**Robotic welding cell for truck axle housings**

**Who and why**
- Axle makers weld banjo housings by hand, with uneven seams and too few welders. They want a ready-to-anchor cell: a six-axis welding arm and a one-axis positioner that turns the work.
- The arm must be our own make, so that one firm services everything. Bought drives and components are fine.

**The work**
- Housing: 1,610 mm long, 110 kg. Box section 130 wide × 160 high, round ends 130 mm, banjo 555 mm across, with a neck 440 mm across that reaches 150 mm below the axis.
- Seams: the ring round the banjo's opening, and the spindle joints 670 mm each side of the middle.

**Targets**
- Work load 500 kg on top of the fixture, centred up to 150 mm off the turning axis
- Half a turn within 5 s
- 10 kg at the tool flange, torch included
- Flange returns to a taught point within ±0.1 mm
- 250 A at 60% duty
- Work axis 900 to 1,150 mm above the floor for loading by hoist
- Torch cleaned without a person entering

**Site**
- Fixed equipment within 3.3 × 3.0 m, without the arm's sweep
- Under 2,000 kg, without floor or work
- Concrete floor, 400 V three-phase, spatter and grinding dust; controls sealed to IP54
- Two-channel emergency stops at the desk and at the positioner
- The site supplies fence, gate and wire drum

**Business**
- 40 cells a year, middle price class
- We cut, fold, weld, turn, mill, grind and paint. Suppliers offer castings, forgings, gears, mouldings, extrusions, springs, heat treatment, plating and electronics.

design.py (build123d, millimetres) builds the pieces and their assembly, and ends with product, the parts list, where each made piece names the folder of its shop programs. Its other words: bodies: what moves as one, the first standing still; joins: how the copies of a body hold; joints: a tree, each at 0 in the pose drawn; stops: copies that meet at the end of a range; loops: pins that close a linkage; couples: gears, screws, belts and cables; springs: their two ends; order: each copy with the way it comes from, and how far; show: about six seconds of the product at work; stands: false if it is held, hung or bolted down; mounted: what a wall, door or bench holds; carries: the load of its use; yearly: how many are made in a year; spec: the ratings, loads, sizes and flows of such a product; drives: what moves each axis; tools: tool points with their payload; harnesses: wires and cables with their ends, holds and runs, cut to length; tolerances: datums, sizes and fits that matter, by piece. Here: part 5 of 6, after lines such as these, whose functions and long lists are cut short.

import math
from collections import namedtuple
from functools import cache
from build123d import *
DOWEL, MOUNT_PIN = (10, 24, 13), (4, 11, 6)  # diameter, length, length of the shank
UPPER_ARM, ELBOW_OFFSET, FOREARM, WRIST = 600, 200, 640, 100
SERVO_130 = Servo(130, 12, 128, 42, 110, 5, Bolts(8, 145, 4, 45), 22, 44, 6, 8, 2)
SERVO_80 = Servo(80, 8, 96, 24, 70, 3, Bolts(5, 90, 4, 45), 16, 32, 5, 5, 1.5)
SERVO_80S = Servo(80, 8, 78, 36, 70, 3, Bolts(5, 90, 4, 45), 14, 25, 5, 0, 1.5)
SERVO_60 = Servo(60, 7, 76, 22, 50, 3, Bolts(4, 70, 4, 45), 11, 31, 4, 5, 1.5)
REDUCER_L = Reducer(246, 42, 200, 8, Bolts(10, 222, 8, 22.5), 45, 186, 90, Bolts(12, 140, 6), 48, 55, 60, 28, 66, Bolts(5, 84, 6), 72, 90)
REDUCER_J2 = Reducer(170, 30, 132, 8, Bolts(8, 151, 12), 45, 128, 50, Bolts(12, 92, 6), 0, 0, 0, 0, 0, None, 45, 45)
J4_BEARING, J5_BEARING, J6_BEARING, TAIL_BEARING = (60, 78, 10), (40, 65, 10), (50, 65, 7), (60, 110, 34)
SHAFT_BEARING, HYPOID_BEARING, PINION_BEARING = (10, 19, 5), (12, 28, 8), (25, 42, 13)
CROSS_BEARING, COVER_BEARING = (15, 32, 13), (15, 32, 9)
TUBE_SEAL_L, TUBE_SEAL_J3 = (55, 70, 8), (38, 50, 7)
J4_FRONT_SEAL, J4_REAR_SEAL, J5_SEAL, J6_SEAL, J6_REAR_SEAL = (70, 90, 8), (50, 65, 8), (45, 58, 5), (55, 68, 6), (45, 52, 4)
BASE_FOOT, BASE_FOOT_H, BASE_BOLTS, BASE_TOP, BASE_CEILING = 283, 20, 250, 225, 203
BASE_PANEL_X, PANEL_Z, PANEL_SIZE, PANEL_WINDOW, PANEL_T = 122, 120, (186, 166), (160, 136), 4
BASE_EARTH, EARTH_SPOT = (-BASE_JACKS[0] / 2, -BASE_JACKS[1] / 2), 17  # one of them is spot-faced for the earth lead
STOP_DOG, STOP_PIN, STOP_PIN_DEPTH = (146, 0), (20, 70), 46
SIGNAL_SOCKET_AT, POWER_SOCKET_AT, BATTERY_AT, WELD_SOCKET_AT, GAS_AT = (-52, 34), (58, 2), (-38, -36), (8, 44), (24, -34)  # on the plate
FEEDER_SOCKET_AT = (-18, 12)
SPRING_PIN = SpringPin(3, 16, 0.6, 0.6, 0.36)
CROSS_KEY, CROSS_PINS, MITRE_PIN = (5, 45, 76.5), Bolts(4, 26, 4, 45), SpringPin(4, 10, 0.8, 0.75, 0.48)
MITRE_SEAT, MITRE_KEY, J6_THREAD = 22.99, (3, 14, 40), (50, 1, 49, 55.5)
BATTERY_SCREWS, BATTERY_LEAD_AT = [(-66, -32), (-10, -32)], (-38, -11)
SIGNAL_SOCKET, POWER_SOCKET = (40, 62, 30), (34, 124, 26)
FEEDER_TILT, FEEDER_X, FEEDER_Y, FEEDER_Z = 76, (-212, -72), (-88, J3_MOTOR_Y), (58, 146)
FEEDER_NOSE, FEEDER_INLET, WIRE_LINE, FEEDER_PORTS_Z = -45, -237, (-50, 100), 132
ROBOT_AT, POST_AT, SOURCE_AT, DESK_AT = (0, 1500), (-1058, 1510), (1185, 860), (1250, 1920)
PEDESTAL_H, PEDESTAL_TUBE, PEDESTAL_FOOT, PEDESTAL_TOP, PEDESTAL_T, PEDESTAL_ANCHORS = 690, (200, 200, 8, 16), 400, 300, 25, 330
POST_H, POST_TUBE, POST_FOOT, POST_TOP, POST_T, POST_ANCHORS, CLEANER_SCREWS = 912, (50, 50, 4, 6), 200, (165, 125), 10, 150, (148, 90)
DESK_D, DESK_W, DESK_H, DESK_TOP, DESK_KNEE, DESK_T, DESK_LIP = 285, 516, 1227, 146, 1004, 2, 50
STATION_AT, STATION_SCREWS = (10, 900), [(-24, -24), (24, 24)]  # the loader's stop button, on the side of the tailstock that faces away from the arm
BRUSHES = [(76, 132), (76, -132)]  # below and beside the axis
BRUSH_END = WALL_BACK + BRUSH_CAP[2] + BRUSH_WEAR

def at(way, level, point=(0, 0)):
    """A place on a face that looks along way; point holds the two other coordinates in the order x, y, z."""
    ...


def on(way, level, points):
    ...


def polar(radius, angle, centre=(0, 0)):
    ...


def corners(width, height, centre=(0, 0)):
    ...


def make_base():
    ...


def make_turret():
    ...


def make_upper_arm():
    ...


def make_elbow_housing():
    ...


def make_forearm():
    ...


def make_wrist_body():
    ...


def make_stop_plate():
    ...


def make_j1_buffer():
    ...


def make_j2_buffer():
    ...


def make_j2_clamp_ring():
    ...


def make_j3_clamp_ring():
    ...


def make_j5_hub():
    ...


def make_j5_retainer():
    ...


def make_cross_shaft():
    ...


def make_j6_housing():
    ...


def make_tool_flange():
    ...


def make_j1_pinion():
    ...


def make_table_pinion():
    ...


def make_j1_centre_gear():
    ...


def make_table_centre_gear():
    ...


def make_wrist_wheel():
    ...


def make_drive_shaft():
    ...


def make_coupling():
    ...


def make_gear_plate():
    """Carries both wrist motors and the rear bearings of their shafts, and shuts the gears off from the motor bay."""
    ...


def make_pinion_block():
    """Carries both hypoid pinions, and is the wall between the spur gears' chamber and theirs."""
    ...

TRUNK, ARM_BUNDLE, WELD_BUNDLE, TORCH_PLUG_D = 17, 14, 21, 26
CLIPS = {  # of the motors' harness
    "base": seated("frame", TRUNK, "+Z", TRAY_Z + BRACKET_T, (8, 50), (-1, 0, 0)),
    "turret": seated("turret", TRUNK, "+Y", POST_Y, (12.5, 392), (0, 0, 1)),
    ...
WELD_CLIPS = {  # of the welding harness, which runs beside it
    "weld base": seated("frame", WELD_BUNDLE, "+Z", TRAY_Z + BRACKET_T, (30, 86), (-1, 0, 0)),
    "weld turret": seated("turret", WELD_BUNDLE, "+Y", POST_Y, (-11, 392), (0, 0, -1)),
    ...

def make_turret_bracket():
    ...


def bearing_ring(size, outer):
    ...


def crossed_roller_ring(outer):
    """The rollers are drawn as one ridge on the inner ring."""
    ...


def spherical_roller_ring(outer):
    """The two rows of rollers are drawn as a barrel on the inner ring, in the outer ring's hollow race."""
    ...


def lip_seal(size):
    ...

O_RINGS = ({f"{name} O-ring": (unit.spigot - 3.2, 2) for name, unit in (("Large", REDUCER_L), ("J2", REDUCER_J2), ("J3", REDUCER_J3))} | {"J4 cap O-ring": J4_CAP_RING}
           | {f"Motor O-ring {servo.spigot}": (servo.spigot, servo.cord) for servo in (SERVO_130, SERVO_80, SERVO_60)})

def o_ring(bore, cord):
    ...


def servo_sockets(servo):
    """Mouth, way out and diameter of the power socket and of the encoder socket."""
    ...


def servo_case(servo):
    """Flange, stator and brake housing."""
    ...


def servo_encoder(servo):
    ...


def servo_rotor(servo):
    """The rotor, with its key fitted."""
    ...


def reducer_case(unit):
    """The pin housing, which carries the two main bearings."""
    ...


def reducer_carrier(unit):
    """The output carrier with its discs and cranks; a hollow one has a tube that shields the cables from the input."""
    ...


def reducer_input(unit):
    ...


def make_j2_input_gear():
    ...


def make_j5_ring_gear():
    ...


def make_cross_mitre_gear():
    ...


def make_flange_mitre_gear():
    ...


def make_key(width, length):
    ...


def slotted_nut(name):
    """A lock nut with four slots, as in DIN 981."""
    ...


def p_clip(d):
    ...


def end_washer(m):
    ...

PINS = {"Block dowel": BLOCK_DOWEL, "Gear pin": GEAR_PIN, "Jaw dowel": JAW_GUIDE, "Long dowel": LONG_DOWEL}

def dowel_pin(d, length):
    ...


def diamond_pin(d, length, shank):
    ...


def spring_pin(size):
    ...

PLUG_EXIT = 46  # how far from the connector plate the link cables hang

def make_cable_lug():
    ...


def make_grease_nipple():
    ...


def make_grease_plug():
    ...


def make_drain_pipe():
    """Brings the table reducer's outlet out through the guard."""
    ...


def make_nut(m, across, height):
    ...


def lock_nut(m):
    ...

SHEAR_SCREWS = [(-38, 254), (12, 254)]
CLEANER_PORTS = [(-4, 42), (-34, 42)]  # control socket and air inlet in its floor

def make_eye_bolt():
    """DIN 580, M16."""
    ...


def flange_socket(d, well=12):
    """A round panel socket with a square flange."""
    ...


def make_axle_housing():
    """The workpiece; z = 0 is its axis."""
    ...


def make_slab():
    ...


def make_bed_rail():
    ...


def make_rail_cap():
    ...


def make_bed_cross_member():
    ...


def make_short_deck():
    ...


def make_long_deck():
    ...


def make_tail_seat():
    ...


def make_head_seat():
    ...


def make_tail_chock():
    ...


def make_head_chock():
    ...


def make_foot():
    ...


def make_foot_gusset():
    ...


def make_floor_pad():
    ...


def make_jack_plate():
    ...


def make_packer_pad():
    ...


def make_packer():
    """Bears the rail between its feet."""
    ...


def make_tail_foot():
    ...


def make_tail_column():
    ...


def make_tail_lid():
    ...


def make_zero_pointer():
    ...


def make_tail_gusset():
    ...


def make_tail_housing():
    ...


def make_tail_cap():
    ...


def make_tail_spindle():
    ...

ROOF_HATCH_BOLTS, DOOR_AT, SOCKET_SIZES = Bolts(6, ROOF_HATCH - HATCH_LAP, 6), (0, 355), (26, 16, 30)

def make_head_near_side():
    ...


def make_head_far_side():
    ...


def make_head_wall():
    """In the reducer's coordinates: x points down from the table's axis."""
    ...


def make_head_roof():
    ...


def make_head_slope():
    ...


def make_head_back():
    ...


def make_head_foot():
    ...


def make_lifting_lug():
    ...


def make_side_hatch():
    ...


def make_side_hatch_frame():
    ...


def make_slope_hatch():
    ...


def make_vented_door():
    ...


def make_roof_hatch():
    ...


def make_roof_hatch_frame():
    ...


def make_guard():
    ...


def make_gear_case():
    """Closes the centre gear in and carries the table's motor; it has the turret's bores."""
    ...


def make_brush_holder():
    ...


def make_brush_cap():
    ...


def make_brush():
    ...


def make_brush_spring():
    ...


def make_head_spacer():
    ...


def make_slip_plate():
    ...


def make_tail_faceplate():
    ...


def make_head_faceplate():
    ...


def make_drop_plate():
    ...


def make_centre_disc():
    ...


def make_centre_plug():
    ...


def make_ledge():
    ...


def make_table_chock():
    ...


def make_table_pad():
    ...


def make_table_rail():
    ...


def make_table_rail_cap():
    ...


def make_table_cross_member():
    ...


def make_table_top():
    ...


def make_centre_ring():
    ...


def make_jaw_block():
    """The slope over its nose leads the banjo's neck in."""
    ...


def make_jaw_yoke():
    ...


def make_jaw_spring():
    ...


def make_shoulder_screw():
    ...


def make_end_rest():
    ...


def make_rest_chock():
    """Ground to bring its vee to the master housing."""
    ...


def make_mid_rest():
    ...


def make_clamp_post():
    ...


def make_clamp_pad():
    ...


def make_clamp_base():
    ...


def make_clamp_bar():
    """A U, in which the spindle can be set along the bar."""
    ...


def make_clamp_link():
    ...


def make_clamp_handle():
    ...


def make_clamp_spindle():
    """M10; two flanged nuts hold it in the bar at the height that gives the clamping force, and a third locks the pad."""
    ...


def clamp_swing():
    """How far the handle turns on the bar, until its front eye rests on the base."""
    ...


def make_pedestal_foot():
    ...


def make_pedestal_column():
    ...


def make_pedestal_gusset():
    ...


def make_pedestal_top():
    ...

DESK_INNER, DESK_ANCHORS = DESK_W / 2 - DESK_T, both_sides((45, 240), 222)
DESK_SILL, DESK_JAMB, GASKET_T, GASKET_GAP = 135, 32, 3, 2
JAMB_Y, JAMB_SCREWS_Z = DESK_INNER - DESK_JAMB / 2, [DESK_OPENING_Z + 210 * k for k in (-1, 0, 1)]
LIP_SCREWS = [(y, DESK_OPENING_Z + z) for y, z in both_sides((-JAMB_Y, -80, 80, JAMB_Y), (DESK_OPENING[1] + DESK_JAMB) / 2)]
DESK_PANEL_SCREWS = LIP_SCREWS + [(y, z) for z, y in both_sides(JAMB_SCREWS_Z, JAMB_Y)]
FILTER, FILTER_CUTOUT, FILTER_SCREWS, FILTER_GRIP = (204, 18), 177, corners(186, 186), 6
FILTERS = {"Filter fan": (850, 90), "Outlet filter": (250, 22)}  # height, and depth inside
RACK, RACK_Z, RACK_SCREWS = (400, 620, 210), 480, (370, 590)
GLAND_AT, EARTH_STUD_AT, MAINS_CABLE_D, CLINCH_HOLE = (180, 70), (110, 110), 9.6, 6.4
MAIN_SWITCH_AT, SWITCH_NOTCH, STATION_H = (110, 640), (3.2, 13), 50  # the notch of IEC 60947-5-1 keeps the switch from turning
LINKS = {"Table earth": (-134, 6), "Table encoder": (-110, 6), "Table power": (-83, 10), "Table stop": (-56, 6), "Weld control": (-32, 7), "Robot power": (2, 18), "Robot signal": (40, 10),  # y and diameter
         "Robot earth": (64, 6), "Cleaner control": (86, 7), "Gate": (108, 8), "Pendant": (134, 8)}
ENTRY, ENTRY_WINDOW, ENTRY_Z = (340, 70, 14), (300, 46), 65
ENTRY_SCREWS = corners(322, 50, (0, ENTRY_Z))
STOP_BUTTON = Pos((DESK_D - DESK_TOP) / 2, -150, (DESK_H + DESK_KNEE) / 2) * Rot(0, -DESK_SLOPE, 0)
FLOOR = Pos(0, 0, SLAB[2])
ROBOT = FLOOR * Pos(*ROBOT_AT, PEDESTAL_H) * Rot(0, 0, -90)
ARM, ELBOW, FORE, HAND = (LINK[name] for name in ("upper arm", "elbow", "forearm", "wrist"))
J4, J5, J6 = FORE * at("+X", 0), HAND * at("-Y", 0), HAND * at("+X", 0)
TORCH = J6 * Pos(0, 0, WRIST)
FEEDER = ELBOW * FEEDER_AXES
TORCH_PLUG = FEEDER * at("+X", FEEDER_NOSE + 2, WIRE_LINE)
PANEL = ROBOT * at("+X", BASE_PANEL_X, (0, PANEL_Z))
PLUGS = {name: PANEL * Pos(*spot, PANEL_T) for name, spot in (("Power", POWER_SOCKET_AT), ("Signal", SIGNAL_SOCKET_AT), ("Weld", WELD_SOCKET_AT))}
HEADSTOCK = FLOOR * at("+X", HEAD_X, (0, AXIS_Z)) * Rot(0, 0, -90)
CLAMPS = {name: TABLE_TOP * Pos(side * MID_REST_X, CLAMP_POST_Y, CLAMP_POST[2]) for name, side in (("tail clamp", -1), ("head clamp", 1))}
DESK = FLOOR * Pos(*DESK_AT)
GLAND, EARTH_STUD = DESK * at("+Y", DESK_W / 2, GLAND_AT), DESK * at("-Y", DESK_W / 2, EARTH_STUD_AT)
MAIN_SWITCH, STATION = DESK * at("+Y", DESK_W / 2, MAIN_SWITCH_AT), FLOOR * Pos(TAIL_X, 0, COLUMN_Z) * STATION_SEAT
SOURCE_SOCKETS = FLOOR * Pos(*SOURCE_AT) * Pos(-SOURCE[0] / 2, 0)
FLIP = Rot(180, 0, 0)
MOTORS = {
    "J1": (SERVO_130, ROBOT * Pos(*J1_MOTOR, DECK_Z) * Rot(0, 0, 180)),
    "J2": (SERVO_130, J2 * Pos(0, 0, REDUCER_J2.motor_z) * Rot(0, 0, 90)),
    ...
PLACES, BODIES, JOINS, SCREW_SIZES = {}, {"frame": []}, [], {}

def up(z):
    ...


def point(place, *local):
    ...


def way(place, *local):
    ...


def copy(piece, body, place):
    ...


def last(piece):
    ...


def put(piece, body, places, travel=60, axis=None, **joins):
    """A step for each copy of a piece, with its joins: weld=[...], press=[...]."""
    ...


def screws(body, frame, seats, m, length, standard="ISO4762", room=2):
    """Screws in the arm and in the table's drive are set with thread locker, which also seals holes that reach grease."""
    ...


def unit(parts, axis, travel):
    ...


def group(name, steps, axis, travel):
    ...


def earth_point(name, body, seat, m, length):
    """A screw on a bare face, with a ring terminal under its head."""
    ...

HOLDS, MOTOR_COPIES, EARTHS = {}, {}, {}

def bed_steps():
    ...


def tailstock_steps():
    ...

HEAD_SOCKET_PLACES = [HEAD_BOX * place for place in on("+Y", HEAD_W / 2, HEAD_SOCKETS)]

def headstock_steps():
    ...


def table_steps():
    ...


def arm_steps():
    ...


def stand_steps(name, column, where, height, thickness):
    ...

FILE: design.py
def robot_steps():
    steps = stand_steps("Pedestal", "Pedestal column", ROBOT_AT, PEDESTAL_H, PEDESTAL_T)
    ribs = [FLOOR * Pos(*ROBOT_AT) * Rot(0, 0, 90 * k) * at("-Y", 6, (PEDESTAL_TUBE[0] / 2, PEDESTAL_T)) for k in range(4)]
    steps += put("Pedestal gusset", "frame", ribs, 30, weld=["Pedestal foot-1", "Pedestal column-1"])
    steps = group("pedestal", steps, FLOOR, 100) + screws("frame", FLOOR, on("+Z", PEDESTAL_T, corners(PEDESTAL_ANCHORS, PEDESTAL_ANCHORS, ROBOT_AT)), 20, 70, "ISO4017")
    steps += group("arm", arm_steps(), FLOOR, 300)
    for seat in on("+Z", BASE_FOOT_H - 2, corners(BASE_BOLTS, BASE_BOLTS)):
        steps += screws("frame", ROBOT, [seat], 16, 40)
    steps += earth_point("base", "frame", ROBOT * Pos(*BASE_EARTH, BASE_FOOT_H - 2), 8, 16)
    for name, place in PLUGS.items():
        steps += put(f"{name} plug", "frame", place, 80, press=[f"{name} socket-1"])
    return steps


# ---------------------------------------------------------------- cleaner, power source and desk
def peripheral_steps():
    cleaner, source = FLOOR * Pos(*POST_AT, POST_H), FLOOR * Pos(*SOURCE_AT)
    steps = group("post", stand_steps("Post", "Post", POST_AT, POST_H, POST_T), FLOOR, 100)
    steps += screws("frame", FLOOR, on("+Z", POST_T, corners(POST_ANCHORS, POST_ANCHORS, POST_AT)), 12, 50, "ISO4017")
    steps += put("Cleaner body", "frame", cleaner)
    for seat in on("+Z", 8, corners(*CLEANER_SCREWS)):
        steps += screws("frame", cleaner, [seat], 8, 16)
    steps += put("Cleaner shear", "frame", cleaner, axis=at("+X", 0)) + screws("frame", cleaner, on("+X", 142, SHEAR_SCREWS), 6, 30)
    steps += unit([(f"Source {part}", "frame", source) for part in ("case", "panel", "handle")], FLOOR, 100)
    JOINS.append(["Source case-1", "Slab-1", "rests"])

    sides, back = ["Desk near side-1", "Desk far side-1"], DESK * at("+X", DESK_D - DESK_T)
    rack = DESK * at("+X", DESK_D - 25, (0, RACK_Z)) * Rot(0, 180, 0)
    shell = put("Desk floor", "frame", DESK, weld=sides) + put("Desk near side", "frame", DESK * at("-Y", -DESK_INNER)) + put("Desk far side", "frame", DESK * at("-Y", DESK_W / 2), -60)
    shell += put("Desk rail", "frame", [rack * Pos(0, side * RACK_SCREWS[1] / 2, -8) for side in (-1, 1)], -60, weld=sides)
    shell += put("Desk back", "frame", back, weld=sides + ["Desk floor-1"]) + put("Desk hood", "frame", DESK, 300, weld=sides + ["Desk back-1"])
    for y, z in LIP_SCREWS + ENTRY_SCREWS:
        shell += put("Clinch nut", "frame", DESK * at("+X", DESK_T, (y, z)), 5, press=["Desk floor-1" if z < DESK_SILL else "Desk hood-1"])
        shell[-1] = {"put": shell[-1]["put"], "path": [[5, 0, 0], [0, 0, math.copysign(DESK_SILL, DESK_SILL - z)], [-60, 0, 0]]}
    for y, side in zip((-JAMB_Y, JAMB_Y), sides):
        jamb = put("Desk jamb", "frame", DESK * at("+X", 0, (y, 0)), weld=[side, "Desk floor-1", "Desk hood-1"])
        jamb += put("Clinch nut", "frame", [DESK * at("+X", DESK_T, (y, z)) for z in JAMB_SCREWS_Z], 5, press=[last("Desk jamb")])
        shell += group(f"jamb {len(PLACES['Desk jamb'])}", jamb, at("+X", 0), -40)
    steps += group("desk", shell, FLOOR, 100) + screws("frame", DESK, on("+Z", DESK_T, DESK_ANCHORS), 12, 30, room=80)
    steps += put("Cable gland", "frame", GLAND, 20) + put("Earth stud", "frame", EARTH_STUD, -20, press=sides[1:])
    for piece, place in (("Gland nut", GLAND * up(-DESK_T) * FLIP), ("Lock nut M6", EARTH_STUD * up(DESK_T + 1))):
        steps += [{"put": [copy(piece, "frame", place)], "path": [[0, -80, 0], [0, 0, DESK_SILL], [-DESK_D, 0, 0]]}]
    steps += put("Stop button", "frame", DESK * STOP_BUTTON, 30)
    steps += [{"put": [copy("Stop contacts", "frame", DESK * STOP_BUTTON)], "path": [way(STOP_BUTTON, 0, 0, -30), [0, 0, -250], [-250, 0, 0]]}]
    steps += put("Switch handle", "frame", MAIN_SWITCH, 30) + [{"put": [copy("Main switch", "frame", MAIN_SWITCH)], "path": [[0, -80, 0], [-DESK_D, 0, 0]]}]
    steps += unit([("Station box", "frame", STATION), ("Station button", "frame", STATION * up(STATION_H))], STATION, 40) + screws("frame", STATION, on("+Z", 4, STATION_SCREWS), 4, 12, room=STATION_H)
    steps += put("Controller", "frame", rack, 300) + screws("frame", rack, on("+Z", 3, corners(*RACK_SCREWS)), 8, 12)
    steps += put("Cable entry", "frame", DESK, -40, at("+X", 0)) + screws("frame", DESK, on("-X", -ENTRY[2], ENTRY_SCREWS), 5, 20, "ISO7380")
    front = DESK * at("+X", -GASKET_GAP - DESK_T)
    panel = put("Desk panel", "frame", front)
    for name, (height, depth) in FILTERS.items():
        seat = front * Pos(0, height) * FLIP
        panel += put("Clinch nut", "frame", [seat * spot for spot in on("-Z", -DESK_T, FILTER_SCREWS)], 5, press=["Desk panel-1"])
        panel += put(name, "frame", seat, depth + 10) + screws("frame", seat, on("+Z", FILTER_GRIP, FILTER_SCREWS), 5, 10)
    steps += put("Desk gasket", "frame", DESK * at("+X", -GASKET_T), -20, glue=["Desk floor-1", "Desk hood-1", "Desk jamb-1", "Desk jamb-2"])
    return steps + group("desk panel", panel, front, -100) + screws("frame", front, on("-Z", 0, DESK_PANEL_SCREWS), 5, 10, "ISO7380")


ORDER = [{"put": [copy("Slab", "frame", FLOOR)]}] + bed_steps() + headstock_steps() + tailstock_steps() + table_steps() + robot_steps() + peripheral_steps()


# ================================================================ wiring
# 400 V three-phase mains feeds the power source, 20 A, and the controller, 10 A, each through its own switch and breaker.
# Rails, all from the controller in the desk, through link cables to the sockets of the base and of the headstock:
#   200 V three-phase, one servo amplifier a motor: J1 and J2 9 A, J3 4.5 A, J4 2.8 A, J5 and J6 1.6 A, table 11 A; peaks are three times these.
#   24 V, one brake output a motor, 0.3 to 0.9 A, in the motor's plug.
#   5 V 0.9 A through the encoder board's fuse to six serial encoders, each on a screened cable; 6 V from the battery box keeps their counts.
#   The screens end on the board, which its standoffs earth.
#   The stop unit cuts the amplifiers and the arc and drops the brakes. Two channels each reach it from the stop buttons on desk and tailstock, from the
#   gate's switch and stop button, and from the pendant's stop and enabling switches; the torch's collision switch has one.
#   24 V outputs start the power source, work the cleaner's valves and run the desk's filter fan, 0.8 A.
#   Base and headstock have earth leads of their own, the upper arm an earth core; each motor's earth core earths the link that it is screwed to.
# Welding current, 250 A at 60% duty, runs from the power source through the torch lead, the arm, the feeder and the hose pack. It returns by the
# milled vees and the jack screws, over unpainted bolted faces through table, drop plate and faceplate to the slip plate, two brushes and the work lead.
# Gas takes the same way out, from the valve in the power source, which also drives the feeder with 42 V 1.9 A.
# Fence, gate with start and reset, pendant and wire drum stand outside the cell; the drum's conduit hangs from above and plugs into the feeder
WELD_AMPS = 250
PHASES = [("U", "brown"), ("V", "black"), ("W", "grey"), ("PE", "green-yellow"), ("BK+", "red"), ("BK-", "blue")]
MOTOR_WIRES = {"J1": ("AWG16", 9, 0.9), "J2": ("AWG16", 9, 0.9), "J3": ("AWG20", 4.5, 0.4), "J4": ("AWG22", 2.8, 0.3), "J5": ("AWG22", 1.6, 0.3), "J6": ("AWG22", 1.6, 0.3)}
MOTOR_PLUGS = {SERVO_130: ("M23 6", "M12 8"), SERVO_80: ("M17 6", "M12 8"), SERVO_80S: ("M17 6", "M12 8"), SERVO_60: ("Micro-Fit 2x3", "JST PH 6")}
FEEDER_CORES = [("FEED+", "brown", 1.9), ("FEED-", "blue", 1.9), ("TACHO 5V", "red", 0.05), ("TACHO 0V", "black", 0.05), ("TACHO", "white", 0.02), ("FEED SCREEN", "grey", 0)]


def led(frame, *points):
    return [point(frame, *p) for p in points]


def end(piece, by, frame, mouth, out, **more):
    return {"on": piece, "by": by, "at": point(frame, *mouth), "out": way(frame, *out)} | more


def sleeved(*via):
    """A run in a closed, spatter-proof sleeve of silicone-coated glass."""
    return {"via": list(via), "cover": "sleeve"}


def ring_under(name, *out):
    screw, m, seat = EARTHS[name]
    return end(screw, f"ring M{m}", seat, (0, 0, 0), out, row=way(seat))


def breakout(frame, where, along):
    return {"at": point(frame, *where), "along": way(frame, *Vector(along).normalized())}


def socket_back(piece, frame, z, columns, count, pitch):
    """The contacts on the back of a panel socket."""
    rows = math.ceil(count / columns)
    pins = {str(k + 1): point(frame, (k % columns - (columns - 1) / 2) * pitch, (k // columns - (rows - 1) / 2) * pitch, z) for k in range(count)}
    return end(piece, "solder", frame, (0, 0, z), (0, 0, -1), pins=pins)


def motor_ends(joint):
    servo, place = MOTORS[joint]
    return {f"{joint} {kind}": end(piece, plug, place, mouth, out, row=way(place, 1, 0, 0), keyed=f"marked {joint}, and its branch reaches no other motor")
            for kind, piece, plug, (mouth, out, _) in zip(("power", "encoder"), MOTOR_COPIES[joint], MOTOR_PLUGS[servo], servo_sockets(servo))}


def pin_to_pin(cores):
    return [[net, str(k), str(k), colour, amps] for k, (net, colour, amps) in enumerate(cores, 1)]


def encoder_cable(joint, source):
    """Supply and data are twisted pairs; the last core is the screen's drain."""
    cores = [("ENC_5V", "red", 0.15), ("GND", "black", 0.15), (f"{joint}_SD_P", "white", 0.02), (f"{joint}_SD_N", "green", 0.02), ("BACKUP", "yellow", 0.001), ("SCREEN", "grey", 0)]
    return {"kind": "6x0.14 screened twisted-pair robot cable", "d": 4.7, "from": source, "to": f"{joint} encoder", "cores": pin_to_pin(cores)}


def weld_terminals(piece, frame, middle):
    """Four screw terminals in a square, open toward -z."""
    pins = {str(k + 1): point(frame, *spot, middle[2]) for k, spot in enumerate(corners(8.5, 8.5, middle[:2]))}
    return end(piece, "screw", frame, middle, (0, 0, -1), pins=pins, amps=100, mm2=16)


def arm_harness():
    """Motors, brakes and encoders. Its thin cores lie loose through J1, and in a slack sleeve through J3 and J4."""
    ends = {"power": socket_back("Power socket-1", PANEL * Pos(*POWER_SOCKET_AT, PANEL_T), -8, 4, 37, 5.5), "arm earth": ring_under("upper arm", 0, -1, 0)}
    wires, cables = [["PE", "power.37", "arm earth.1", "AWG16 green-yellow PTFE 600 V"]], []
    for k, (joint, (size, amps, brake)) in enumerate(MOTOR_WIRES.items()):
        ends |= motor_ends(joint) | {f"{joint} board": {"board": "Encoder board-1", "ref": joint, "keyed": f"marked {joint}, as on the board"}}
        for pin, (net, colour) in enumerate(PHASES, 1):
            wires.append([f"{joint} {net}", f"power.{6 * k + pin}", f"{joint} power.{pin}", f"{size if pin < 5 else 'AWG24'} {colour} PTFE 600 V", (amps, amps, amps, 0, brake, brake)[pin - 1]])
        cables.append(encoder_cable(joint, f"{joint} board"))
    holds = {name: HOLDS[name] for name in CLIPS} | {
        "J1 fork": breakout(ROBOT, (-105, -62, 470), (-1, 0, 0)),
        "J2 fork": breakout(ROBOT, (5, 88, 412), (1, 2, -2)),
        "J3 fork": breakout(ELBOW, (-88, 48, 146), (0, 1, 0)),
        "J4 fork": breakout(ELBOW, (-88, 90, 88), (0, 1, 0)),
        "forearm": {"tie": "Forearm-1", "at": point(FORE, 198, -17, 0), "along": way(J4)}}
    tails = {"power": 160} | {f"{joint} board": mm for joint, mm in zip(MOTOR_WIRES, (145, 160, 180, 135, 155, 175))}
    runs = [[name, mm, "base"] for name, mm in tails.items()] + [
        ["base", 630, *led(ROBOT, (-42, 38, 26), (-62, 0, 26), (-42, -42, 26), (0, -52, 28), (28, -30, 42), (28, 2, 85), (14, 10, 145), (9, 7, 210), (11, 2, 320)), "turret"],
        sleeved("turret", 250, *led(ROBOT, (8, -8, 460), (-15, -22, 520), (-55, -50, 515)), "J1 fork"),
        sleeved("J1 fork", 95, "J1 power"), ["J1 fork", 90, "J1 encoder"],
        sleeved("turret", 150, *led(ROBOT, (10, 4, 438), (4, 46, 446)), "J2 fork"),
        sleeved("J2 fork", 90, "J2 power"), ["J2 fork", 125, "J2 encoder"],
        sleeved("turret", 250, *led(ROBOT, (10, -14, 440), (-4, -42, 466), (-18, -68, 438), (-24, -74, 388)), "deck"),
        sleeved("deck", 180, *led(ROBOT, (-30, -160, 345), (-30, -182, 305), (5, -182, 286)), "shoulder"),
        sleeved("shoulder", 470, *led(ARM, (-70, -190, 30)), "arm low"),
        sleeved("arm low", 211, "arm high"), ["arm high", 85, "arm earth"],
        sleeved("arm high", 600, *led(ARM, (-38, -188, 520), (-22, -194, 565), (-6, -168, 596), (0, -120, UPPER_ARM)),
                *led(ELBOW, (0, -15, 0), (-3, 50, -6), (-40, 88, -38), (-90, 65, -62), (-122, 18, -42)), "elbow"),
        sleeved("elbow", 157, *led(ELBOW, (-98, 4, 110)), "J3 fork"),
        sleeved("J3 fork", 78, *led(ELBOW, (-74, 74, 160)), "J3 power"), ["J3 fork", 97, *led(ELBOW, (-78, 84, 156)), "J3 encoder"],
        sleeved("elbow", 125, *led(ELBOW, (-103, 20, 75)), "J4 fork"),
        sleeved("J4 fork", 124, *led(ELBOW, (-72, 160, 112)), "J4 power"), ["J4 fork", 166, *led(ELBOW, (-68, 190, 115)), "J4 encoder"],
        sleeved("elbow", 440, *led(ELBOW, (-104, 12, 85), (-84, 18, 145), (-50, 16, 182), (-15, 11, 192)), *led(FORE, (60, 2, -12), (150, -12, -4)), "forearm"),
        *[["forearm", 104, *led(FORE, (228, -30, side * 18)), f"{joint} {kind}"] for joint, side in (("J5", 1), ("J6", -1)) for kind in ("power", "encoder")]]
    return {"name": "Arm", "after": "Collision mount-1", "ends": ends, "holds": holds, "runs": runs, "wires": wires, "cables": cables}


def weld_harness():
    """Current, gas and control for the feeder: a wear part in clips of its own, which passes J2 and J3 in open loops outside the arm."""
    inside, ports = PANEL * up(PANEL_T), FEEDER * at("-X", FEEDER_X[1], (0, FEEDER_PORTS_Z))
    ends = {"weld in": weld_terminals("Weld socket-1", inside, (*WELD_SOCKET_AT, -14)),
            "gas in": end("Gas inlet-1", "fitting", inside, (*GAS_AT, -14), (0, 0, -1)),
            "feed in": socket_back("Feeder socket-1", inside * Pos(*FEEDER_SOCKET_AT), -12, 3, 6, 3.5),
            "switch in": {"board": "Encoder board-1", "ref": "J9"},
            "weld out": weld_terminals("Wire feeder-1", ports, (-50, 0, 0)),
            "gas out": end("Wire feeder-1", "fitting", ports, (-72, 0, 0), (0, 0, -1)),
            "feeder": end("Wire feeder-1", "M12 8", ports, (-26, 0, 0), (0, 0, -1), keyed="coded, and marked feeder")}
    # 64 mm2 in four fine-stranded cores, each in a terminal of its own, bear the joints' twist better than one
    wires = [["WELD", f"weld in.{k}", f"weld out.{k}", "16 mm2 black silicone flex", WELD_AMPS / 4] for k in (1, 2, 3, 4)]
    wires += [[f"CRASH_{side}", f"switch in.{k + 1}", f"feeder.{k + 7}", "AWG24 orange PTFE", 0.05] for k, side in enumerate("AB")]
    cables = [{"kind": "6x0.25 screened robot cable", "d": 5.4, "from": "feed in", "to": "feeder", "cores": pin_to_pin(FEEDER_CORES)},
              {"kind": "black PU hose", "d": 6, "from": "gas in", "to": "gas out"}]
    runs = [[name, mm, "weld base"] for name, mm in (("weld in", 200), ("gas in", 130), ("feed in", 195), ("switch in", 165))] + [
        ["weld base", 760, *led(ROBOT, (-50, 72, 28), (-88, 0, 28), (-55, -70, 28), (0, -86, 30), (42, -70, 52), (38, -42, 108), (10, -20, 155), (-7, -7, 210), (-10, -4, 320)), "weld turret"],
        sleeved("weld turret", 320, *led(ROBOT, (-10, -8, 455), (-24, -38, 497), (-44, -68, 460), (-50, -74, 392)), "weld deck"),
        sleeved("weld deck", 270, *led(ROBOT, (-58, -162, 345), (-58, -186, 292), (-10, -186, 252), (40, -186, 260)), "weld shoulder"),
        sleeved("weld shoulder", 445, *led(ARM, (-10, -190, 30)), "weld low"),
        sleeved("weld low", 211, "weld high"),
        sleeved("weld high", 900, *led(ARM, (55, -235, 545), (50, -355, 570), (20, -435, 670), (0, -375, 790), (5, -230, 820)), *led(ELBOW, (-85, -120, 195), (-100, -45, 150)), "weld elbow"),
        *[["weld elbow", mm, name] for name, mm in (("weld out", 120), ("gas out", 130), ("feeder", 73))]]
    return {"name": "Weld", "after": "Collision mount-1", "ends": ends, "holds": {name: HOLDS[name] for name in WELD_CLIPS}, "runs": runs, "wires": wires, "cables": cables}


def torch_harness():
    """The hose pack, a wear part: thin cores, gas hose and wire liner lie loose in a sleeve, so that they bend at J5 and twist with J4 and J6."""
    cores = 7
    spots = [polar(9, 360 * k / (cores + 2)) for k in range(cores + 2)]
    ends = {name: end(piece, "mould", frame, (0, 0, z), (0, 0, out), pins={str(k): point(frame, *spot, z) for k, spot in enumerate(spots, 1)})
            for name, piece, frame, z, out in (("plug", "Torch plug-1", TORCH_PLUG, 8, 1), ("mount", "Collision mount-1", TORCH, 70, -1))}
    wires = [["WELD", f"plug.{k}", f"mount.{k}", "6 mm2 black silicone flex", WELD_AMPS / cores] for k in range(1, cores + 1)]
    wires += [[f"CRASH_{side}", f"plug.{k}", f"mount.{k}", "AWG24 orange PTFE", 0.05] for k, side in enumerate("AB", cores + 1)]
    cables = [{"kind": kind, "d": 4, "from": "plug", "to": "mount"} for kind in ("black PU hose for the gas", "black liner hose for the welding wire")]
    run = sleeved("plug", 1060, *led(ELBOW, (-88, -46, 65), (-66, -28, 150), (-42, -14, 190), (-5, -6, 206)), *led(FORE, (140, 5, 8), (290, 0, 25), (430, 2, 0), (FOREARM, 0, 0)), "mount")
    return {"name": "Torch", "after": "Collision mount-1", "ends": ends, "runs": [run], "wires": wires, "cables": cables}


def mains_cable(mm2, d, amps):
    cores = [("L1", "brown", amps), ("L2", "black", amps), ("L3", "grey", amps), ("PE", "green-yellow", 0)]
    return {"kind": f"4x{mm2} mains cable", "d": d, "from": "mains", "to": "unit", "cores": pin_to_pin(cores)}


def leaving(frame, where, out):
    """A cable that goes on outside the cell."""
    return {"by": "open", "at": point(frame, *where), "out": way(frame, *out)}


PLUG_LENGTHS = {"M23 6": 64, "M23 17": 64, "M12 5": 40, "M12 8": 40, "M12 12": 40, "heavy-duty": 60}


def behind(plug):
    return Vector(*plug["at"]) + Vector(*plug.get("out", (0, 0, 0))) * PLUG_LENGTHS.get(plug["by"], 0)


def over_floor(start, points, finish, d):
    """The cut length and the way of a cable; heights count from where it lies on the slab."""
    points = led(FLOOR * up(d / 2 + 1), *points)
    stations = [behind(start), *(Vector(*p) for p in points), behind(finish)]
    return [5 * round(sum((b - a).length for a, b in zip(stations, stations[1:])) / 5), *points]


def loose_lead(name, kind, d, amps, start, points, finish):
    return {"name": name, "ends": {"start": start, "finish": finish}, "runs": [["start", *over_floor(start, points, finish, d), "finish"]],
            "cables": [{"kind": kind, "d": d, "from": "start", "to": "finish"} | ({"amps": amps} if amps else {})]}


def link_cable(name, amps, plug, start, points):
    """From a unit over the slab, and through the desk's entry frame to the controller."""
    y, d = LINKS[name]
    entry = {"by": "Cable entry-1", "at": point(DESK, -ENTRY[2] / 2, y, ENTRY_Z), "along": [1, 0, 0]}
    points = [*points, (DESK_AT[0] - 110, DESK_AT[1] + y, 35)]
    socket = end("Controller-1", plug, DESK, (115, y, RACK_Z - 275), (0, 0, -1), row=[1, 0, 0], keyed=f"coded, and marked {name}")
    return {"name": name, "after": "Cable entry-1", "ends": {"unit": start, "controller": socket | ({"amps": 16} if plug == "heavy-duty" else {})}, "holds": {"entry": entry},
            "runs": [["unit", *over_floor(start, points, entry, d), "entry", 210 if plug == "ferrule" else round(195 - 0.4 * PLUG_LENGTHS[plug]), "controller"]],
            "cables": [{"kind": "ready-made black cable", "d": d, "from": "unit", "to": "controller", "amps": amps}]}


def earth_lead(name, start, points):
    lead = link_cable(name, 0, "ferrule", start, points)
    del lead["cables"]
    return lead | {"wires": [["PE", "unit.1", "controller.1", "10 mm2 green-yellow"]]}


def at_source(by, y):
    return end("Source case-1", by, SOURCE_SOCKETS, (0, y, 150), (-1, 0, 0))


def at_base(name, drop):
    return end(f"{name} plug-1", "mould", PLUGS[name], (0, -drop, PLUG_EXIT), (0, -1, 0))


def at_headstock(piece, by, k, z=10):
    return end(piece, by, HEAD_SOCKET_PLACES[k], (0, 0, z), (0, 0, 1))


def at_cleaner(by, k):
    return end("Cleaner body-1", by, FLOOR * Pos(*POST_AT), (*CLEANER_PORTS[k], POST_H), (0, 0, -1))


# the arm's four leads hang together beside the pedestal; all else lies behind the table and the cabinets
FLOOR_CABLES = [
    link_cable("Robot power", 9, "heavy-duty", at_base("Power", POWER_SOCKET[1] / 2 - 10),
               [(35, 1325, 685), (-50, 1320, 610), (-80, 1318, 500), (-82, 1305, 250), (-125, 1270, 70), (-245, 1310, 0), (-270, 1500, 0), (-225, 1705, 0), (0, 1795, 0), (600, 1902, 0), (1000, 1922, 0)]),

    link_cable("Robot signal", 0.9, "M23 17", at_base("Signal", SIGNAL_SOCKET[1] / 2 - 10),
               [(-68, 1330, 700), (-93, 1342, 540), (-105, 1345, 300), (-170, 1350, 130), (-275, 1410, 40), (-305, 1540, 0), (-250, 1735, 0), (0, 1835, 0), (600, 1940, 0), (1000, 1960, 0)]),
    link_cable("Table power", 11, "M23 6", at_headstock("Motor socket-1", "M23 6", 0),
               [(1335, 440, 240), (1290, 520, 70), (1150, 570, 0), (880, 590, 0), (770, 700, 0), (765, 1100, 0), (860, 1600, 0), (960, 1775, 0), (1040, 1830, 0)]),
    link_cable("Table encoder", 0.15, "M12 8", at_headstock("Encoder socket-1", "M12 8", 1),
               [(1267, 450, 260), (1250, 570, 120), (1140, 610, 0), (890, 620, 0), (800, 710, 0), (795, 1100, 0), (890, 1590, 0), (980, 1750, 0), (1050, 1805, 0)]),
    link_cable("Weld control", 0.5, "M12 8", at_source("M12 8", 160), [(735, 1045, 130), (715, 1150, 40), (745, 1280, 0), (830, 1610, 0), (935, 1820, 0), (1030, 1882, 0)]),
    link_cable("Cleaner control", 0.5, "M12 8", at_cleaner("M12 8", 0), [(-1062, 1552, 500), (-1062, 1555, 130), (-1045, 1640, 15), (-900, 1730, 0), (0, 1920, 0), (600, 2000, 0), (1000, 2006, 0)]),
    link_cable("Table stop", 0.1, "M12 5", end("Station box-1", "M12 5", STATION, (0, 34, 20), (0, 1, 0)),
               [(-1325, 10, 600), (-1330, 120, 290), (-1345, 330, 190), (-1330, 430, 30), (-1230, 460, 0), (-300, 460, 0), (500, 470, 0), (620, 520, 0), (720, 720, 0),
                (745, 1100, 0), (845, 1605, 0), (948, 1798, 0), (1035, 1857, 0)]),
    link_cable("Gate", 0.1, "M12 12", leaving(DESK, (-20, 560, 5), (0, -1, 0)), [(1200, 2350, 0), (1060, 2230, 0), (1030, 2110, 0)]),
    link_cable("Pendant", 0.5, "M23 17", leaving(DESK, (20, 560, 5), (0, -1, 0)), [(1240, 2340, 0), (1100, 2225, 0), (1065, 2130, 0)]),
    earth_lead("Robot earth", ring_under("base", 0, -1, 0), [(-200, 1605, 670), (-195, 1680, 400), (-130, 1775, 100), (0, 1865, 12), (600, 1972, 0), (1000, 1984, 0)]),
    earth_lead("Table earth", ring_under("headstock", 0, 1, 0),
               [(1410, 320, 230), (1405, 420, 200), (1385, 520, 40), (1300, 620, 0), (1140, 638, 0), (890, 645, 0), (820, 670, 0), (818, 1100, 0), (915, 1580, 0), (1000, 1730, 0), (1060, 1780, 0)]),
    loose_lead("Feeder lead", "ready-made black cable", 6, 1.9, end("Feeder socket-1", "M12 8", PANEL, (*FEEDER_SOCKET_AT, PANEL_T + 14), (0, 0, 1)),
               [(-28, 1285, 780), (-72, 1278, 600), (-84, 1272, 450), (-82, 1255, 250), (-65, 1190, 60), (55, 1045, 0), (340, 885, 0), (560, 855, 20), (700, 855, 120)], at_source("M12 8", -5)),
    loose_lead("Cleaner air", "black PU hose", 8, 0, at_cleaner("fitting", 1), [(-1092, 1552, 500), (-1092, 1555, 130), (-1092, 1620, 25)], leaving(FLOOR, (-1092, 1740, 5), (0, -1, 0))),
    loose_lead("Torch lead", "ready-made welding cable", 14, WELD_AMPS, at_base("Weld", 24),
               [(-15, 1312, 720), (-62, 1297, 580), (-68, 1290, 450), (-62, 1272, 250), (-35, 1205, 60), (80, 1070, 0), (350, 920, 0), (560, 890, 20), (720, 890, 120)], at_source("mould", 30)),
    loose_lead("Work lead", "ready-made welding cable", 14, WELD_AMPS, at_headstock("Return socket-1", "mould", 2, 21),
               [(1160, 380, 250), (1080, 450, 110), (900, 470, 0), (720, 510, 0), (665, 620, 60), (735, 695, 135)], at_source("mould", -160)),
    loose_lead("Gas hose", "black PU hose", 6, 0, end("Gas inlet-1", "fitting", PANEL, (*GAS_AT, PANEL_T + 30), (0, 0, 1)),
               [(12, 1290, 745), (-45, 1280, 600), (-57, 1275, 450), (-46, 1260, 250), (-10, 1205, 60), (110, 1090, 0), (360, 970, 0), (570, 950, 20), (720, 950, 120)], at_source("fitting", 90)),
    loose_lead("Gas supply", "black PU hose", 6, 0, at_source("fitting", -40), [(740, 820, 120), (650, 820, 20)], leaving(SOURCE_SOCKETS, (-280, -40, 4), (1, 0, 0))),
]
SIGNALS = ["+5V", "GND", *(f"{joint}_SD_{side}" for joint in MOTOR_WIRES for side in "PN"), "CRASH_A", "CRASH_B"]
HARNESSES = [
    arm_harness(),
    weld_harness(),
    {"name": "Signal", "after": "Gas inlet-1",
     "ends": {"socket": socket_back("Signal socket-1", PANEL * Pos(*SIGNAL_SOCKET_AT, PANEL_T), -8, 4, 16, 5), "board": {"board": "Encoder board-1", "ref": "J7"}},
     "runs": [{"via": ["socket", 90, "board"], "cover": "twisted"}],
     "wires": [[net, f"socket.{k + 1}", f"board.{k + 1}", f"AWG24 {('red', 'black')[k] if k < 2 else ('white', 'green')[k % 2]} PTFE", 0.9 if k < 2 else 0.05] for k, net in enumerate(SIGNALS)]},
    {"name": "Battery", "after": "Gas inlet-1",
     "ends": {"box": end("Battery box-1", "lead", PANEL, (*BATTERY_LEAD_AT, PANEL_T), (0, 0, -1), pitch=1.6), "board": {"board": "Encoder board-1", "ref": "J8", "fitted_in_place": True}},
     "runs": [["box", 55, "board"]],
     "wires": [["BATTERY", "box.1", "board.1", "AWG24 red", 0.01], ["GND", "box.2", "board.2", "AWG24 black", 0.01]]},
    torch_harness(),
    {"name": "Table drive", "after": HOLDS["return"]["by"],
     "ends": motor_ends("table") | {"motor socket": socket_back("Motor socket-1", HEAD_SOCKET_PLACES[0], -16, 3, 6, 6), "encoder socket": socket_back("Encoder socket-1", HEAD_SOCKET_PLACES[1], -16, 3, 6, 3.5)},
     "holds": {"clip": HOLDS["drive"]},
     "runs": [["table power", 295, "clip", 290, "motor socket"], ["table encoder", 320, "clip", 255, "encoder socket"]],
     "cables": [encoder_cable("table", "encoder socket"),
                {"kind": "6x1.5 screened cable", "d": 10, "from": "motor socket", "to": "table power",
                 "cores": [[f"table {net}", str(k + 1), str(k + 1), colour, (11, 11, 11, 0, 0.9, 0.9)[k]] for k, (net, colour) in enumerate(PHASES)]}]},
    {"name": "Weld return", "after": HOLDS["return"]["by"],
     "ends": {f"brush {k + 1}": end(f"Cable lug-{k + 1}", "mould", HEADSTOCK * Pos(*spot, BRUSH_END), (45, 0, 8), (1, 0, 0)) for k, spot in enumerate(BRUSHES)}
     | {"socket": end("Return socket-1", "screw", HEAD_SOCKET_PLACES[2], (0, 0, -16), (0, 0, -1), row=[1, 0, 0], pitch=14, amps=250, mm2=70)},
     "holds": {"clip": HOLDS["return"]},
     "runs": [["brush 1", 300, "clip", 270, "socket"], ["brush 2", 510, "clip"]],
     "wires": [["WORK", f"brush {k}.1", f"socket.{k}", "70 mm2 black flex", 125] for k in (1, 2)]},
    *FLOOR_CABLES,
    {"name": "Source mains", "ends": {"unit": at_source("mould", -90), "mains": leaving(SOURCE_SOCKETS, (-280, -90, 9), (1, 0, 0))},
     "runs": [["unit", 330, "mains"]], "cables": [mains_cable(6, 13.4, 20)]},
    {"name": "Controller mains", "after": "Controller-1",
     "ends": {"unit": end("Main switch-1", "ferrule", MAIN_SWITCH, (0, 30, -20), (0, 1, 0), row=[1, 0, 0], pitch=8), "mains": leaving(DESK, (GLAND_AT[0] - 110, 560, 6), (0, -1, 0))},
     "holds": {"gland": {"by": "Cable gland-1", "at": point(GLAND, 0, 0, 8), "along": way(GLAND)}},
     "runs": [["unit", 625, "gland", 340, "mains"]], "cables": [mains_cable(2.5, MAINS_CABLE_D, 10)]},
    {"name": "Switched mains", "after": "Controller-1",
     "ends": {"unit": end("Controller-1", "ferrule", DESK, (80, 170, RACK_Z - 130), (0, 1, 0), row=[1, 0, 0], pitch=8),
              "mains": end("Main switch-1", "ferrule", MAIN_SWITCH, (0, 30, -44), (0, 1, 0), row=[1, 0, 0], pitch=8)},
     "runs": [["unit", 300, "mains"]], "cables": [mains_cable(2.5, MAINS_CABLE_D, 10)]},
    {"name": "Desk earth", "after": "Controller-1",
     "ends": {"unit": end("Controller-1", "ferrule", DESK, (EARTH_STUD_AT[0], 162, RACK_Z - 275), (0, 0, -1)), "stud": end("Earth stud-1", "ring M6", EARTH_STUD, (0, 0, DESK_T), (0, 1, 0), row=way(EARTH_STUD))},
     "runs": [["unit", 150, "stud"]], "wires": [["PE", "unit.1", "stud.1", "2.5 mm2 green-yellow"]]},
    {"name": "Fan", "after": "Controller-1",
     "ends": {"fan": end("Filter fan-1", "lead", DESK, (50, (FILTER_CUTOUT - 1) / 2, FILTERS["Filter fan"][0]), (0, 1, 0), row=[1, 0, 0], pitch=2.5),
              "unit": end("Controller-1", "pluggable 3.81 2", DESK, (150, 120, RACK_Z + 275), (0, 0, 1), row=[0, 1, 0])},
     "runs": [sleeved("fan", 280, "unit")],
     "wires": [["FAN+", "fan.1", "unit.1", "AWG22 red", 0.8], ["FAN-", "fan.2", "unit.2", "AWG22 black", 0.8]]},
    {"name": "Stop", "after": "Controller-1",
     "ends": {"button": end("Stop contacts-1", "ferrule", DESK * STOP_BUTTON, (0, 0, -48), (0, 0, -1), row=[0, 1, 0], pitch=7),
              "unit": end("Controller-1", "pluggable 3.81 4", DESK, (150, -120, RACK_Z + 275), (0, 0, 1), row=[0, 1, 0])},
     "runs": [{"via": ["button", 355, "unit"], "cover": "sleeve"}],
     "wires": [[net, f"button.{k + 1}", f"unit.{k + 1}", "0.75 mm2 blue", 0.1] for k, net in enumerate(("STOP 1 OUT", "STOP 1 IN", "STOP 2 OUT", "STOP 2 IN"))]},
]


# ================================================================ the taught programme: J1 to J6 and the table
def taught(seconds, *angles, welding=False):
    return {"move": dict(zip(MOTORS, angles)), "seconds": seconds} | ({"steady": True} if welding else {})


RING_SEAM = [(-16.2, 11.7, -14.7, 31, 18.1, 24.7), (-10.3, 1, 1.8, 28.2, 1.1, 23.2), (-3.7, -5.8, 14.1, 23.6, -15.2, 11.2), (1.5, -7.9, 19.5, 17.5, -23.9, -10.7),
             (4.5, -6, 14.8, 7.7, -16.3, -38.3), (9.1, 2.3, -1.6, -10.3, 5.3, -51.9), (14.9, 14, -20, -20.2, 23.5, -48.6), (18.8, 27.8, -40.8, -24.8, 38.8, -38.1)]
SPINDLE_SEAM = [(26.6, 36, -49.3, -4.1, 20.8, -15.2, -20), (27.1, 32.2, -41.5, -4, 17.1, -16.4, -40), (27.5, 30, -35.3, -3.9, 13.3, -17.4, -60)]
# the nozzle goes straight down, until 37 mm of it are in the cleaner's vice
OVER_CLEANER, AT_VICE, IN_VICE = [(-91.7, shoulder, elbow, 0, wrist, 0) for shoulder, elbow, wrist in ((5.9, -45.7, 64.8), (1, -28.4, 52.4), (-0.4, -20.1, 45.5))]
SHOW = [
    taught(0.4, 0, -5, -8, 0, 10, 0, 0),
    taught(0.6, -22.6, 24.1, -38.6, 31.8, 39.3, 17.5, 0),
    taught(0.3, -20, 25.4, -35.3, 32.1, 34.3, 19.2, 0),
    *[taught(0.25, *angles, 0, welding=True) for angles in RING_SEAM],  # the banjo's flange ring
    taught(0.3, 23.5, 26.2, -48.2, -25.2, 48.1, -33.6, 0),
    taught(0.4, 27.5, 36.1, -65.4, -5, 36.7, -12.2, 0),
    taught(0.3, 26, 41.2, -58.3, -4.4, 24.5, -13.6, 0),
    *[taught(0.4, *angles, welding=True) for angles in SPINDLE_SEAM],  # the spindle's girth seam, with the table turning
    taught(0.5, 31.6, 19.6, -55.8, -5.9, 44.3, -12.9, -60),
    taught(1.2, *OVER_CLEANER, 0),
    taught(0.4, *AT_VICE, 15),
    taught(0.4, *IN_VICE, 30),  # the nozzle is reamed while the table turns the work over
    taught(3, *IN_VICE, 180),
    taught(0.4, *AT_VICE, 195),
    taught(0.4, *OVER_CLEANER, 210),
    taught(3, 0, -35, -5, 0, 30, 0, 360),
    taught(0.8, 0, 0, 0, 0, 0, 0, 360),
    {"move": dict.fromkeys(CLAMPS, clamp_swing()), "seconds": 0.8},  # the loader opens both clamps
]


def copies(name, piece):
    return [place * piece for place in PLACES[name]]


if __name__ == "__main__":
    assembly = Compound(children=[
        PLACES["Slab"][0] * make_slab(),  # Slab-1
        *copies("Bed rail", make_bed_rail()),  # Bed rail
        *copies("Bed cross member", make_bed_cross_member()),  # Bed cross member
        PLACES["Short deck"][0] * make_short_deck(),  # Short deck-1
        PLACES["Long deck"][0] * make_long_deck(),  # Long deck-1
        *copies("Rail cap", make_rail_cap()),  # Rail cap
        *copies("Tail seat", make_tail_seat()),  # Tail seat
        *copies("Head seat", make_head_seat()),  # Head seat
        *copies("Foot", make_foot()),  # Foot
        *copies("Foot gusset", make_foot_gusset()),  # Foot gusset
        *copies("Floor pad", make_floor_pad()),  # Floor pad
        *copies("Jack plate", make_jack_plate()),  # Jack plate
        *copies("Packer pad", make_packer_pad()),  # Packer pad
        *copies("Packer", make_packer()),  # Packer
        PLACES["Head foot"][0] * make_head_foot(),  # Head foot-1
        PLACES["Head wall"][0] * make_head_wall(),  # Head wall-1
        PLACES["Head near side"][0] * make_head_near_side(),  # Head near side-1
        PLACES["Head far side"][0] * make_head_far_side(),  # Head far side-1
        PLACES["Head back"][0] * make_head_back(),  # Head back-1
        PLACES["Head roof"][0] * make_head_roof(),  # Head roof-1
        PLACES["Head slope"][0] * make_head_slope(),  # Head slope-1
        *copies("Lifting lug", make_lifting_lug()),  # Lifting lug
        *copies("Large reducer case", reducer_case(REDUCER_L)),  # Large reducer case
        *copies("Large reducer carrier", reducer_carrier(REDUCER_L)),  # Large reducer carrier
        *copies("Large reducer input", reducer_input(REDUCER_L)),  # Large reducer input
        *copies("Large O-ring", o_ring(*O_RINGS["Large O-ring"])),  # Large O-ring
        *copies("Dowel", diamond_pin(*DOWEL)),  # Dowel
        PLACES["Table centre gear"][0] * make_table_centre_gear(),  # Table centre gear-1
        PLACES["Gear case"][0] * make_gear_case(),  # Gear case-1
        *copies("Large tube seal", lip_seal(TUBE_SEAL_L)),  # Large tube seal
        *copies("Grease nipple", make_grease_nipple()),  # Grease nipple
        *copies("Grease plug", make_grease_plug()),  # Grease plug
        PLACES["Drain pipe"][0] * make_drain_pipe(),  # Drain pipe-1
        PLACES["Table motor"][0] * servo_case(SERVO_130),  # Table motor-1
        PLACES["Table encoder"][0] * servo_encoder(SERVO_130),  # Table encoder-1
        PLACES["Table rotor"][0] * servo_rotor(SERVO_130),  # Table rotor-1
        *copies("Motor O-ring 110", o_ring(*O_RINGS["Motor O-ring 110"])),  # Motor O-ring 110
        PLACES["Table pinion"][0] * make_table_pinion(),  # Table pinion-1
        *copies("End washer M8", end_washer(8)),  # End washer M8
        *copies("End washer M6", end_washer(6)),  # End washer M6
        *copies("Brush holder", make_brush_holder()),  # Brush holder
        *copies("Brush spring", make_brush_spring()),  # Brush spring
        *copies("Brush", make_brush()),  # Brush
        *copies("Brush cap", make_brush_cap()),  # Brush cap
        *copies("Cable lug", make_cable_lug()),  # Cable lug
        PLACES["Head faceplate"][0] * make_head_faceplate(),  # Head faceplate-1
        PLACES["Slip plate"][0] * make_slip_plate(),  # Slip plate-1
        PLACES["Head spacer"][0] * make_head_spacer(),  # Head spacer-1
        PLACES["Guard"][0] * make_guard(),  # Guard-1
        PLACES["Motor socket"][0] * flange_socket(SOCKET_SIZES[0]),  # Motor socket-1
        PLACES["Encoder socket"][0] * flange_socket(SOCKET_SIZES[1]),  # Encoder socket-1
        PLACES["Return socket"][0] * flange_socket(SOCKET_SIZES[2], 1),  # Return socket-1
        PLACES["P-clip 12"][0] * p_clip(12),  # P-clip 12-1
        PLACES["P-clip 26"][0] * p_clip(26),  # P-clip 26-1
        PLACES["Side hatch"][0] * make_side_hatch(),  # Side hatch-1
        PLACES["Side hatch frame"][0] * make_side_hatch_frame(),  # Side hatch frame-1
        PLACES["Slope hatch"][0] * make_slope_hatch(),  # Slope hatch-1
        PLACES["Roof hatch"][0] * make_roof_hatch(),  # Roof hatch-1
        PLACES["Roof hatch frame"][0] * make_roof_hatch_frame(),  # Roof hatch frame-1
        PLACES["Vented door"][0] * make_vented_door(),  # Vented door-1
        *copies("Drop plate", make_drop_plate()),  # Drop plate
        *copies("Ledge", make_ledge()),  # Ledge
        *copies("Centre disc", make_centre_disc()),  # Centre disc
        *copies("Centre plug", make_centre_plug()),  # Centre plug
        PLACES["Tail foot"][0] * make_tail_foot(),  # Tail foot-1
        PLACES["Tail column"][0] * make_tail_column(),  # Tail column-1
        PLACES["Tail lid"][0] * make_tail_lid(),  # Tail lid-1
        PLACES["Zero pointer"][0] * make_zero_pointer(),  # Zero pointer-1
        *copies("Tail gusset", make_tail_gusset()),  # Tail gusset
        PLACES["Tail spindle"][0] * make_tail_spindle(),  # Tail spindle-1
        PLACES["Tail cap"][0] * make_tail_cap(),  # Tail cap-1
        PLACES["Tail bearing outer ring"][0] * spherical_roller_ring(outer=True),  # Tail bearing outer ring-1
        PLACES["Tail bearing inner ring"][0] * spherical_roller_ring(outer=False),  # Tail bearing inner ring-1
        PLACES["Tail lock nut"][0] * slotted_nut("Tail lock nut"),  # Tail lock nut-1
        PLACES["Tail housing"][0] * make_tail_housing(),  # Tail housing-1
        PLACES["Eye bolt"][0] * make_eye_bolt(),  # Eye bolt-1
        PLACES["Tail faceplate"][0] * make_tail_faceplate(),  # Tail faceplate-1
        PLACES["Table top"][0] * make_table_top(),  # Table top-1
        *copies("Table rail", make_table_rail()),  # Table rail
        *copies("Table rail cap", make_table_rail_cap()),  # Table rail cap
        *copies("Table cross member", make_table_cross_member()),  # Table cross member
        *copies("Table pad", make_table_pad()),  # Table pad
        PLACES["Centre ring"][0] * make_centre_ring(),  # Centre ring-1
        *copies("Clamp post", make_clamp_post()),  # Clamp post
        *copies("End rest", make_end_rest()),  # End rest
        *copies("Mid rest", make_mid_rest()),  # Mid rest
        *copies("Jaw block", make_jaw_block()),  # Jaw block
        *copies("Jaw dowel", dowel_pin(*PINS["Jaw dowel"])),  # Jaw dowel
        *copies("Jaw yoke", make_jaw_yoke()),  # Jaw yoke
        *copies("Jaw spring", make_jaw_spring()),  # Jaw spring
        *copies("Shoulder screw", make_shoulder_screw()),  # Shoulder screw
        PLACES["Axle housing"][0] * make_axle_housing(),  # Axle housing-1
        *copies("Clamp pad", make_clamp_pad()),  # Clamp pad
        *copies("Clamp base", make_clamp_base()),  # Clamp base
        *copies("Clamp bar", make_clamp_bar()),  # Clamp bar
        *copies("Clamp link", make_clamp_link()),  # Clamp link
        *copies("Clamp handle", make_clamp_handle()),  # Clamp handle
        *copies("Clamp spindle", make_clamp_spindle()),  # Clamp spindle
        *copies("Thin nut M16", make_nut(16, 24, 8)),  # Thin nut M16
        *copies("Head chock", make_head_chock()),  # Head chock
        *copies("Tail chock", make_tail_chock()),  # Tail chock
        *copies("Table chock", make_table_chock()),  # Table chock
        *copies("Rest chock", make_rest_chock()),  # Rest chock
        *copies("Long dowel", dowel_pin(*PINS["Long dowel"])),  # Long dowel
        PLACES["Pedestal foot"][0] * make_pedestal_foot(),  # Pedestal foot-1
        PLACES["Pedestal column"][0] * make_pedestal_column(),  # Pedestal column-1
        PLACES["Pedestal top"][0] * make_pedestal_top(),  # Pedestal top-1
        *copies("Pedestal gusset", make_pedestal_gusset()),  # Pedestal gusset
        PLACES["Turret"][0] * make_turret(),  # Turret-1
        PLACES["J1 centre gear"][0] * make_j1_centre_gear(),  # J1 centre gear-1
        PLACES["Base"][0] * make_base(),  # Base-1
        PLACES["Stop plate"][0] * make_stop_plate(),  # Stop plate-1
        PLACES["Stop pin"][0] * dowel_pin(*STOP_PIN),  # Stop pin-1
        *copies("J1 buffer", make_j1_buffer()),  # J1 buffer
        *copies("J2 buffer", make_j2_buffer()),  # J2 buffer
        *copies("Main motor", servo_case(SERVO_130)),  # Main motor
        *copies("Main encoder", servo_encoder(SERVO_130)),  # Main encoder
        *copies("Main rotor", servo_rotor(SERVO_130)),  # Main rotor
        PLACES["J1 pinion"][0] * make_j1_pinion(),  # J1 pinion-1
        PLACES["Turret bracket"][0] * make_turret_bracket(),  # Turret bracket-1
        *copies("Lock nut M6", lock_nut(6)),  # Lock nut M6
        *copies("P-clip 17", p_clip(TRUNK)),  # P-clip 17
        *copies("P-clip 14", p_clip(ARM_BUNDLE)),  # P-clip 14
        *copies("P-clip 21", p_clip(WELD_BUNDLE)),  # P-clip 21
        PLACES["J2 reducer case"][0] * reducer_case(REDUCER_J2),  # J2 reducer case-1
        PLACES["J2 reducer carrier"][0] * reducer_carrier(REDUCER_J2),  # J2 reducer carrier-1
        PLACES["J2 O-ring"][0] * o_ring(*O_RINGS["J2 O-ring"]),  # J2 O-ring-1
        PLACES["J2 input gear"][0] * make_j2_input_gear(),  # J2 input gear-1
        PLACES["Upper arm"][0] * make_upper_arm(),  # Upper arm-1
        PLACES["J2 clamp ring"][0] * make_j2_clamp_ring(),  # J2 clamp ring-1
        PLACES["J3 clamp ring"][0] * make_j3_clamp_ring(),  # J3 clamp ring-1
        PLACES["Elbow housing"][0] * make_elbow_housing(),  # Elbow housing-1
        *copies("J4 bearing outer ring", bearing_ring(J4_BEARING, outer=True)),  # J4 bearing outer ring
        *copies("J4 bearing inner ring", bearing_ring(J4_BEARING, outer=False)),  # J4 bearing inner ring
        PLACES["J4 front seal"][0] * lip_seal(J4_FRONT_SEAL),  # J4 front seal-1
        PLACES["Forearm"][0] * make_forearm(),  # Forearm-1
        PLACES["J5 seal"][0] * lip_seal(J5_SEAL),  # J5 seal-1
        PLACES["J5 bearing outer ring"][0] * crossed_roller_ring(outer=True),  # J5 bearing outer ring-1
        PLACES["J5 bearing inner ring"][0] * crossed_roller_ring(outer=False),  # J5 bearing inner ring-1
        PLACES["J5 retainer"][0] * make_j5_retainer(),  # J5 retainer-1
        PLACES["J6 housing"][0] * make_j6_housing(),  # J6 housing-1
        *copies("J6 bearing outer ring", bearing_ring(J6_BEARING, outer=True)),  # J6 bearing outer ring
        *copies("J6 bearing inner ring", bearing_ring(J6_BEARING, outer=False)),  # J6 bearing inner ring
        PLACES["J6 seal"][0] * lip_seal(J6_SEAL),  # J6 seal-1
        PLACES["Tool flange"][0] * make_tool_flange(),  # Tool flange-1
        PLACES["Flange mitre gear"][0] * make_flange_mitre_gear(),  # Flange mitre gear-1
        PLACES["Key 3x14"][0] * make_key(*MITRE_KEY[:2]),  # Key 3x14-1
        PLACES["J6 rear seal"][0] * lip_seal(J6_REAR_SEAL),  # J6 rear seal-1
        PLACES["J5 hub"][0] * make_j5_hub(),  # J5 hub-1
        *copies("Cross bearing outer ring", bearing_ring(CROSS_BEARING, outer=True)),  # Cross bearing outer ring
        *copies("Cross bearing inner ring", bearing_ring(CROSS_BEARING, outer=False)),  # Cross bearing inner ring
        PLACES["Cross shaft"][0] * make_cross_shaft(),  # Cross shaft-1
        PLACES["Cross mitre gear"][0] * make_cross_mitre_gear(),  # Cross mitre gear-1
        *copies("Mitre pin", spring_pin(MITRE_PIN)),  # Mitre pin
        *copies("Gear pin", dowel_pin(*PINS["Gear pin"])),  # Gear pin
        PLACES["Key 5x45"][0] * make_key(*CROSS_KEY[:2]),  # Key 5x45-1
        PLACES["Wrist body"][0] * make_wrist_body(),  # Wrist body-1
        PLACES["J5 ring gear"][0] * make_j5_ring_gear(),  # J5 ring gear-1
        *copies("Block dowel", dowel_pin(*PINS["Block dowel"])),  # Block dowel
        PLACES["Gear plate"][0] * make_gear_plate(),  # Gear plate-1
        PLACES["Pinion block"][0] * make_pinion_block(),  # Pinion block-1
        *copies("Shaft bearing outer ring", bearing_ring(SHAFT_BEARING, outer=True)),  # Shaft bearing outer ring
        *copies("Shaft bearing inner ring", bearing_ring(SHAFT_BEARING, outer=False)),  # Shaft bearing inner ring
        *copies("Drive shaft", make_drive_shaft()),  # Drive shaft
        *copies("Wrist wheel", make_wrist_wheel()),  # Wrist wheel
        *copies("Coupling", make_coupling()),  # Coupling
        *copies("Cross pin", spring_pin(SPRING_PIN)),  # Cross pin
        *copies("Wrist motor", servo_case(SERVO_60)),  # Wrist motor
        *copies("Wrist encoder", servo_encoder(SERVO_60)),  # Wrist encoder
        *copies("Wrist rotor", servo_rotor(SERVO_60)),  # Wrist rotor
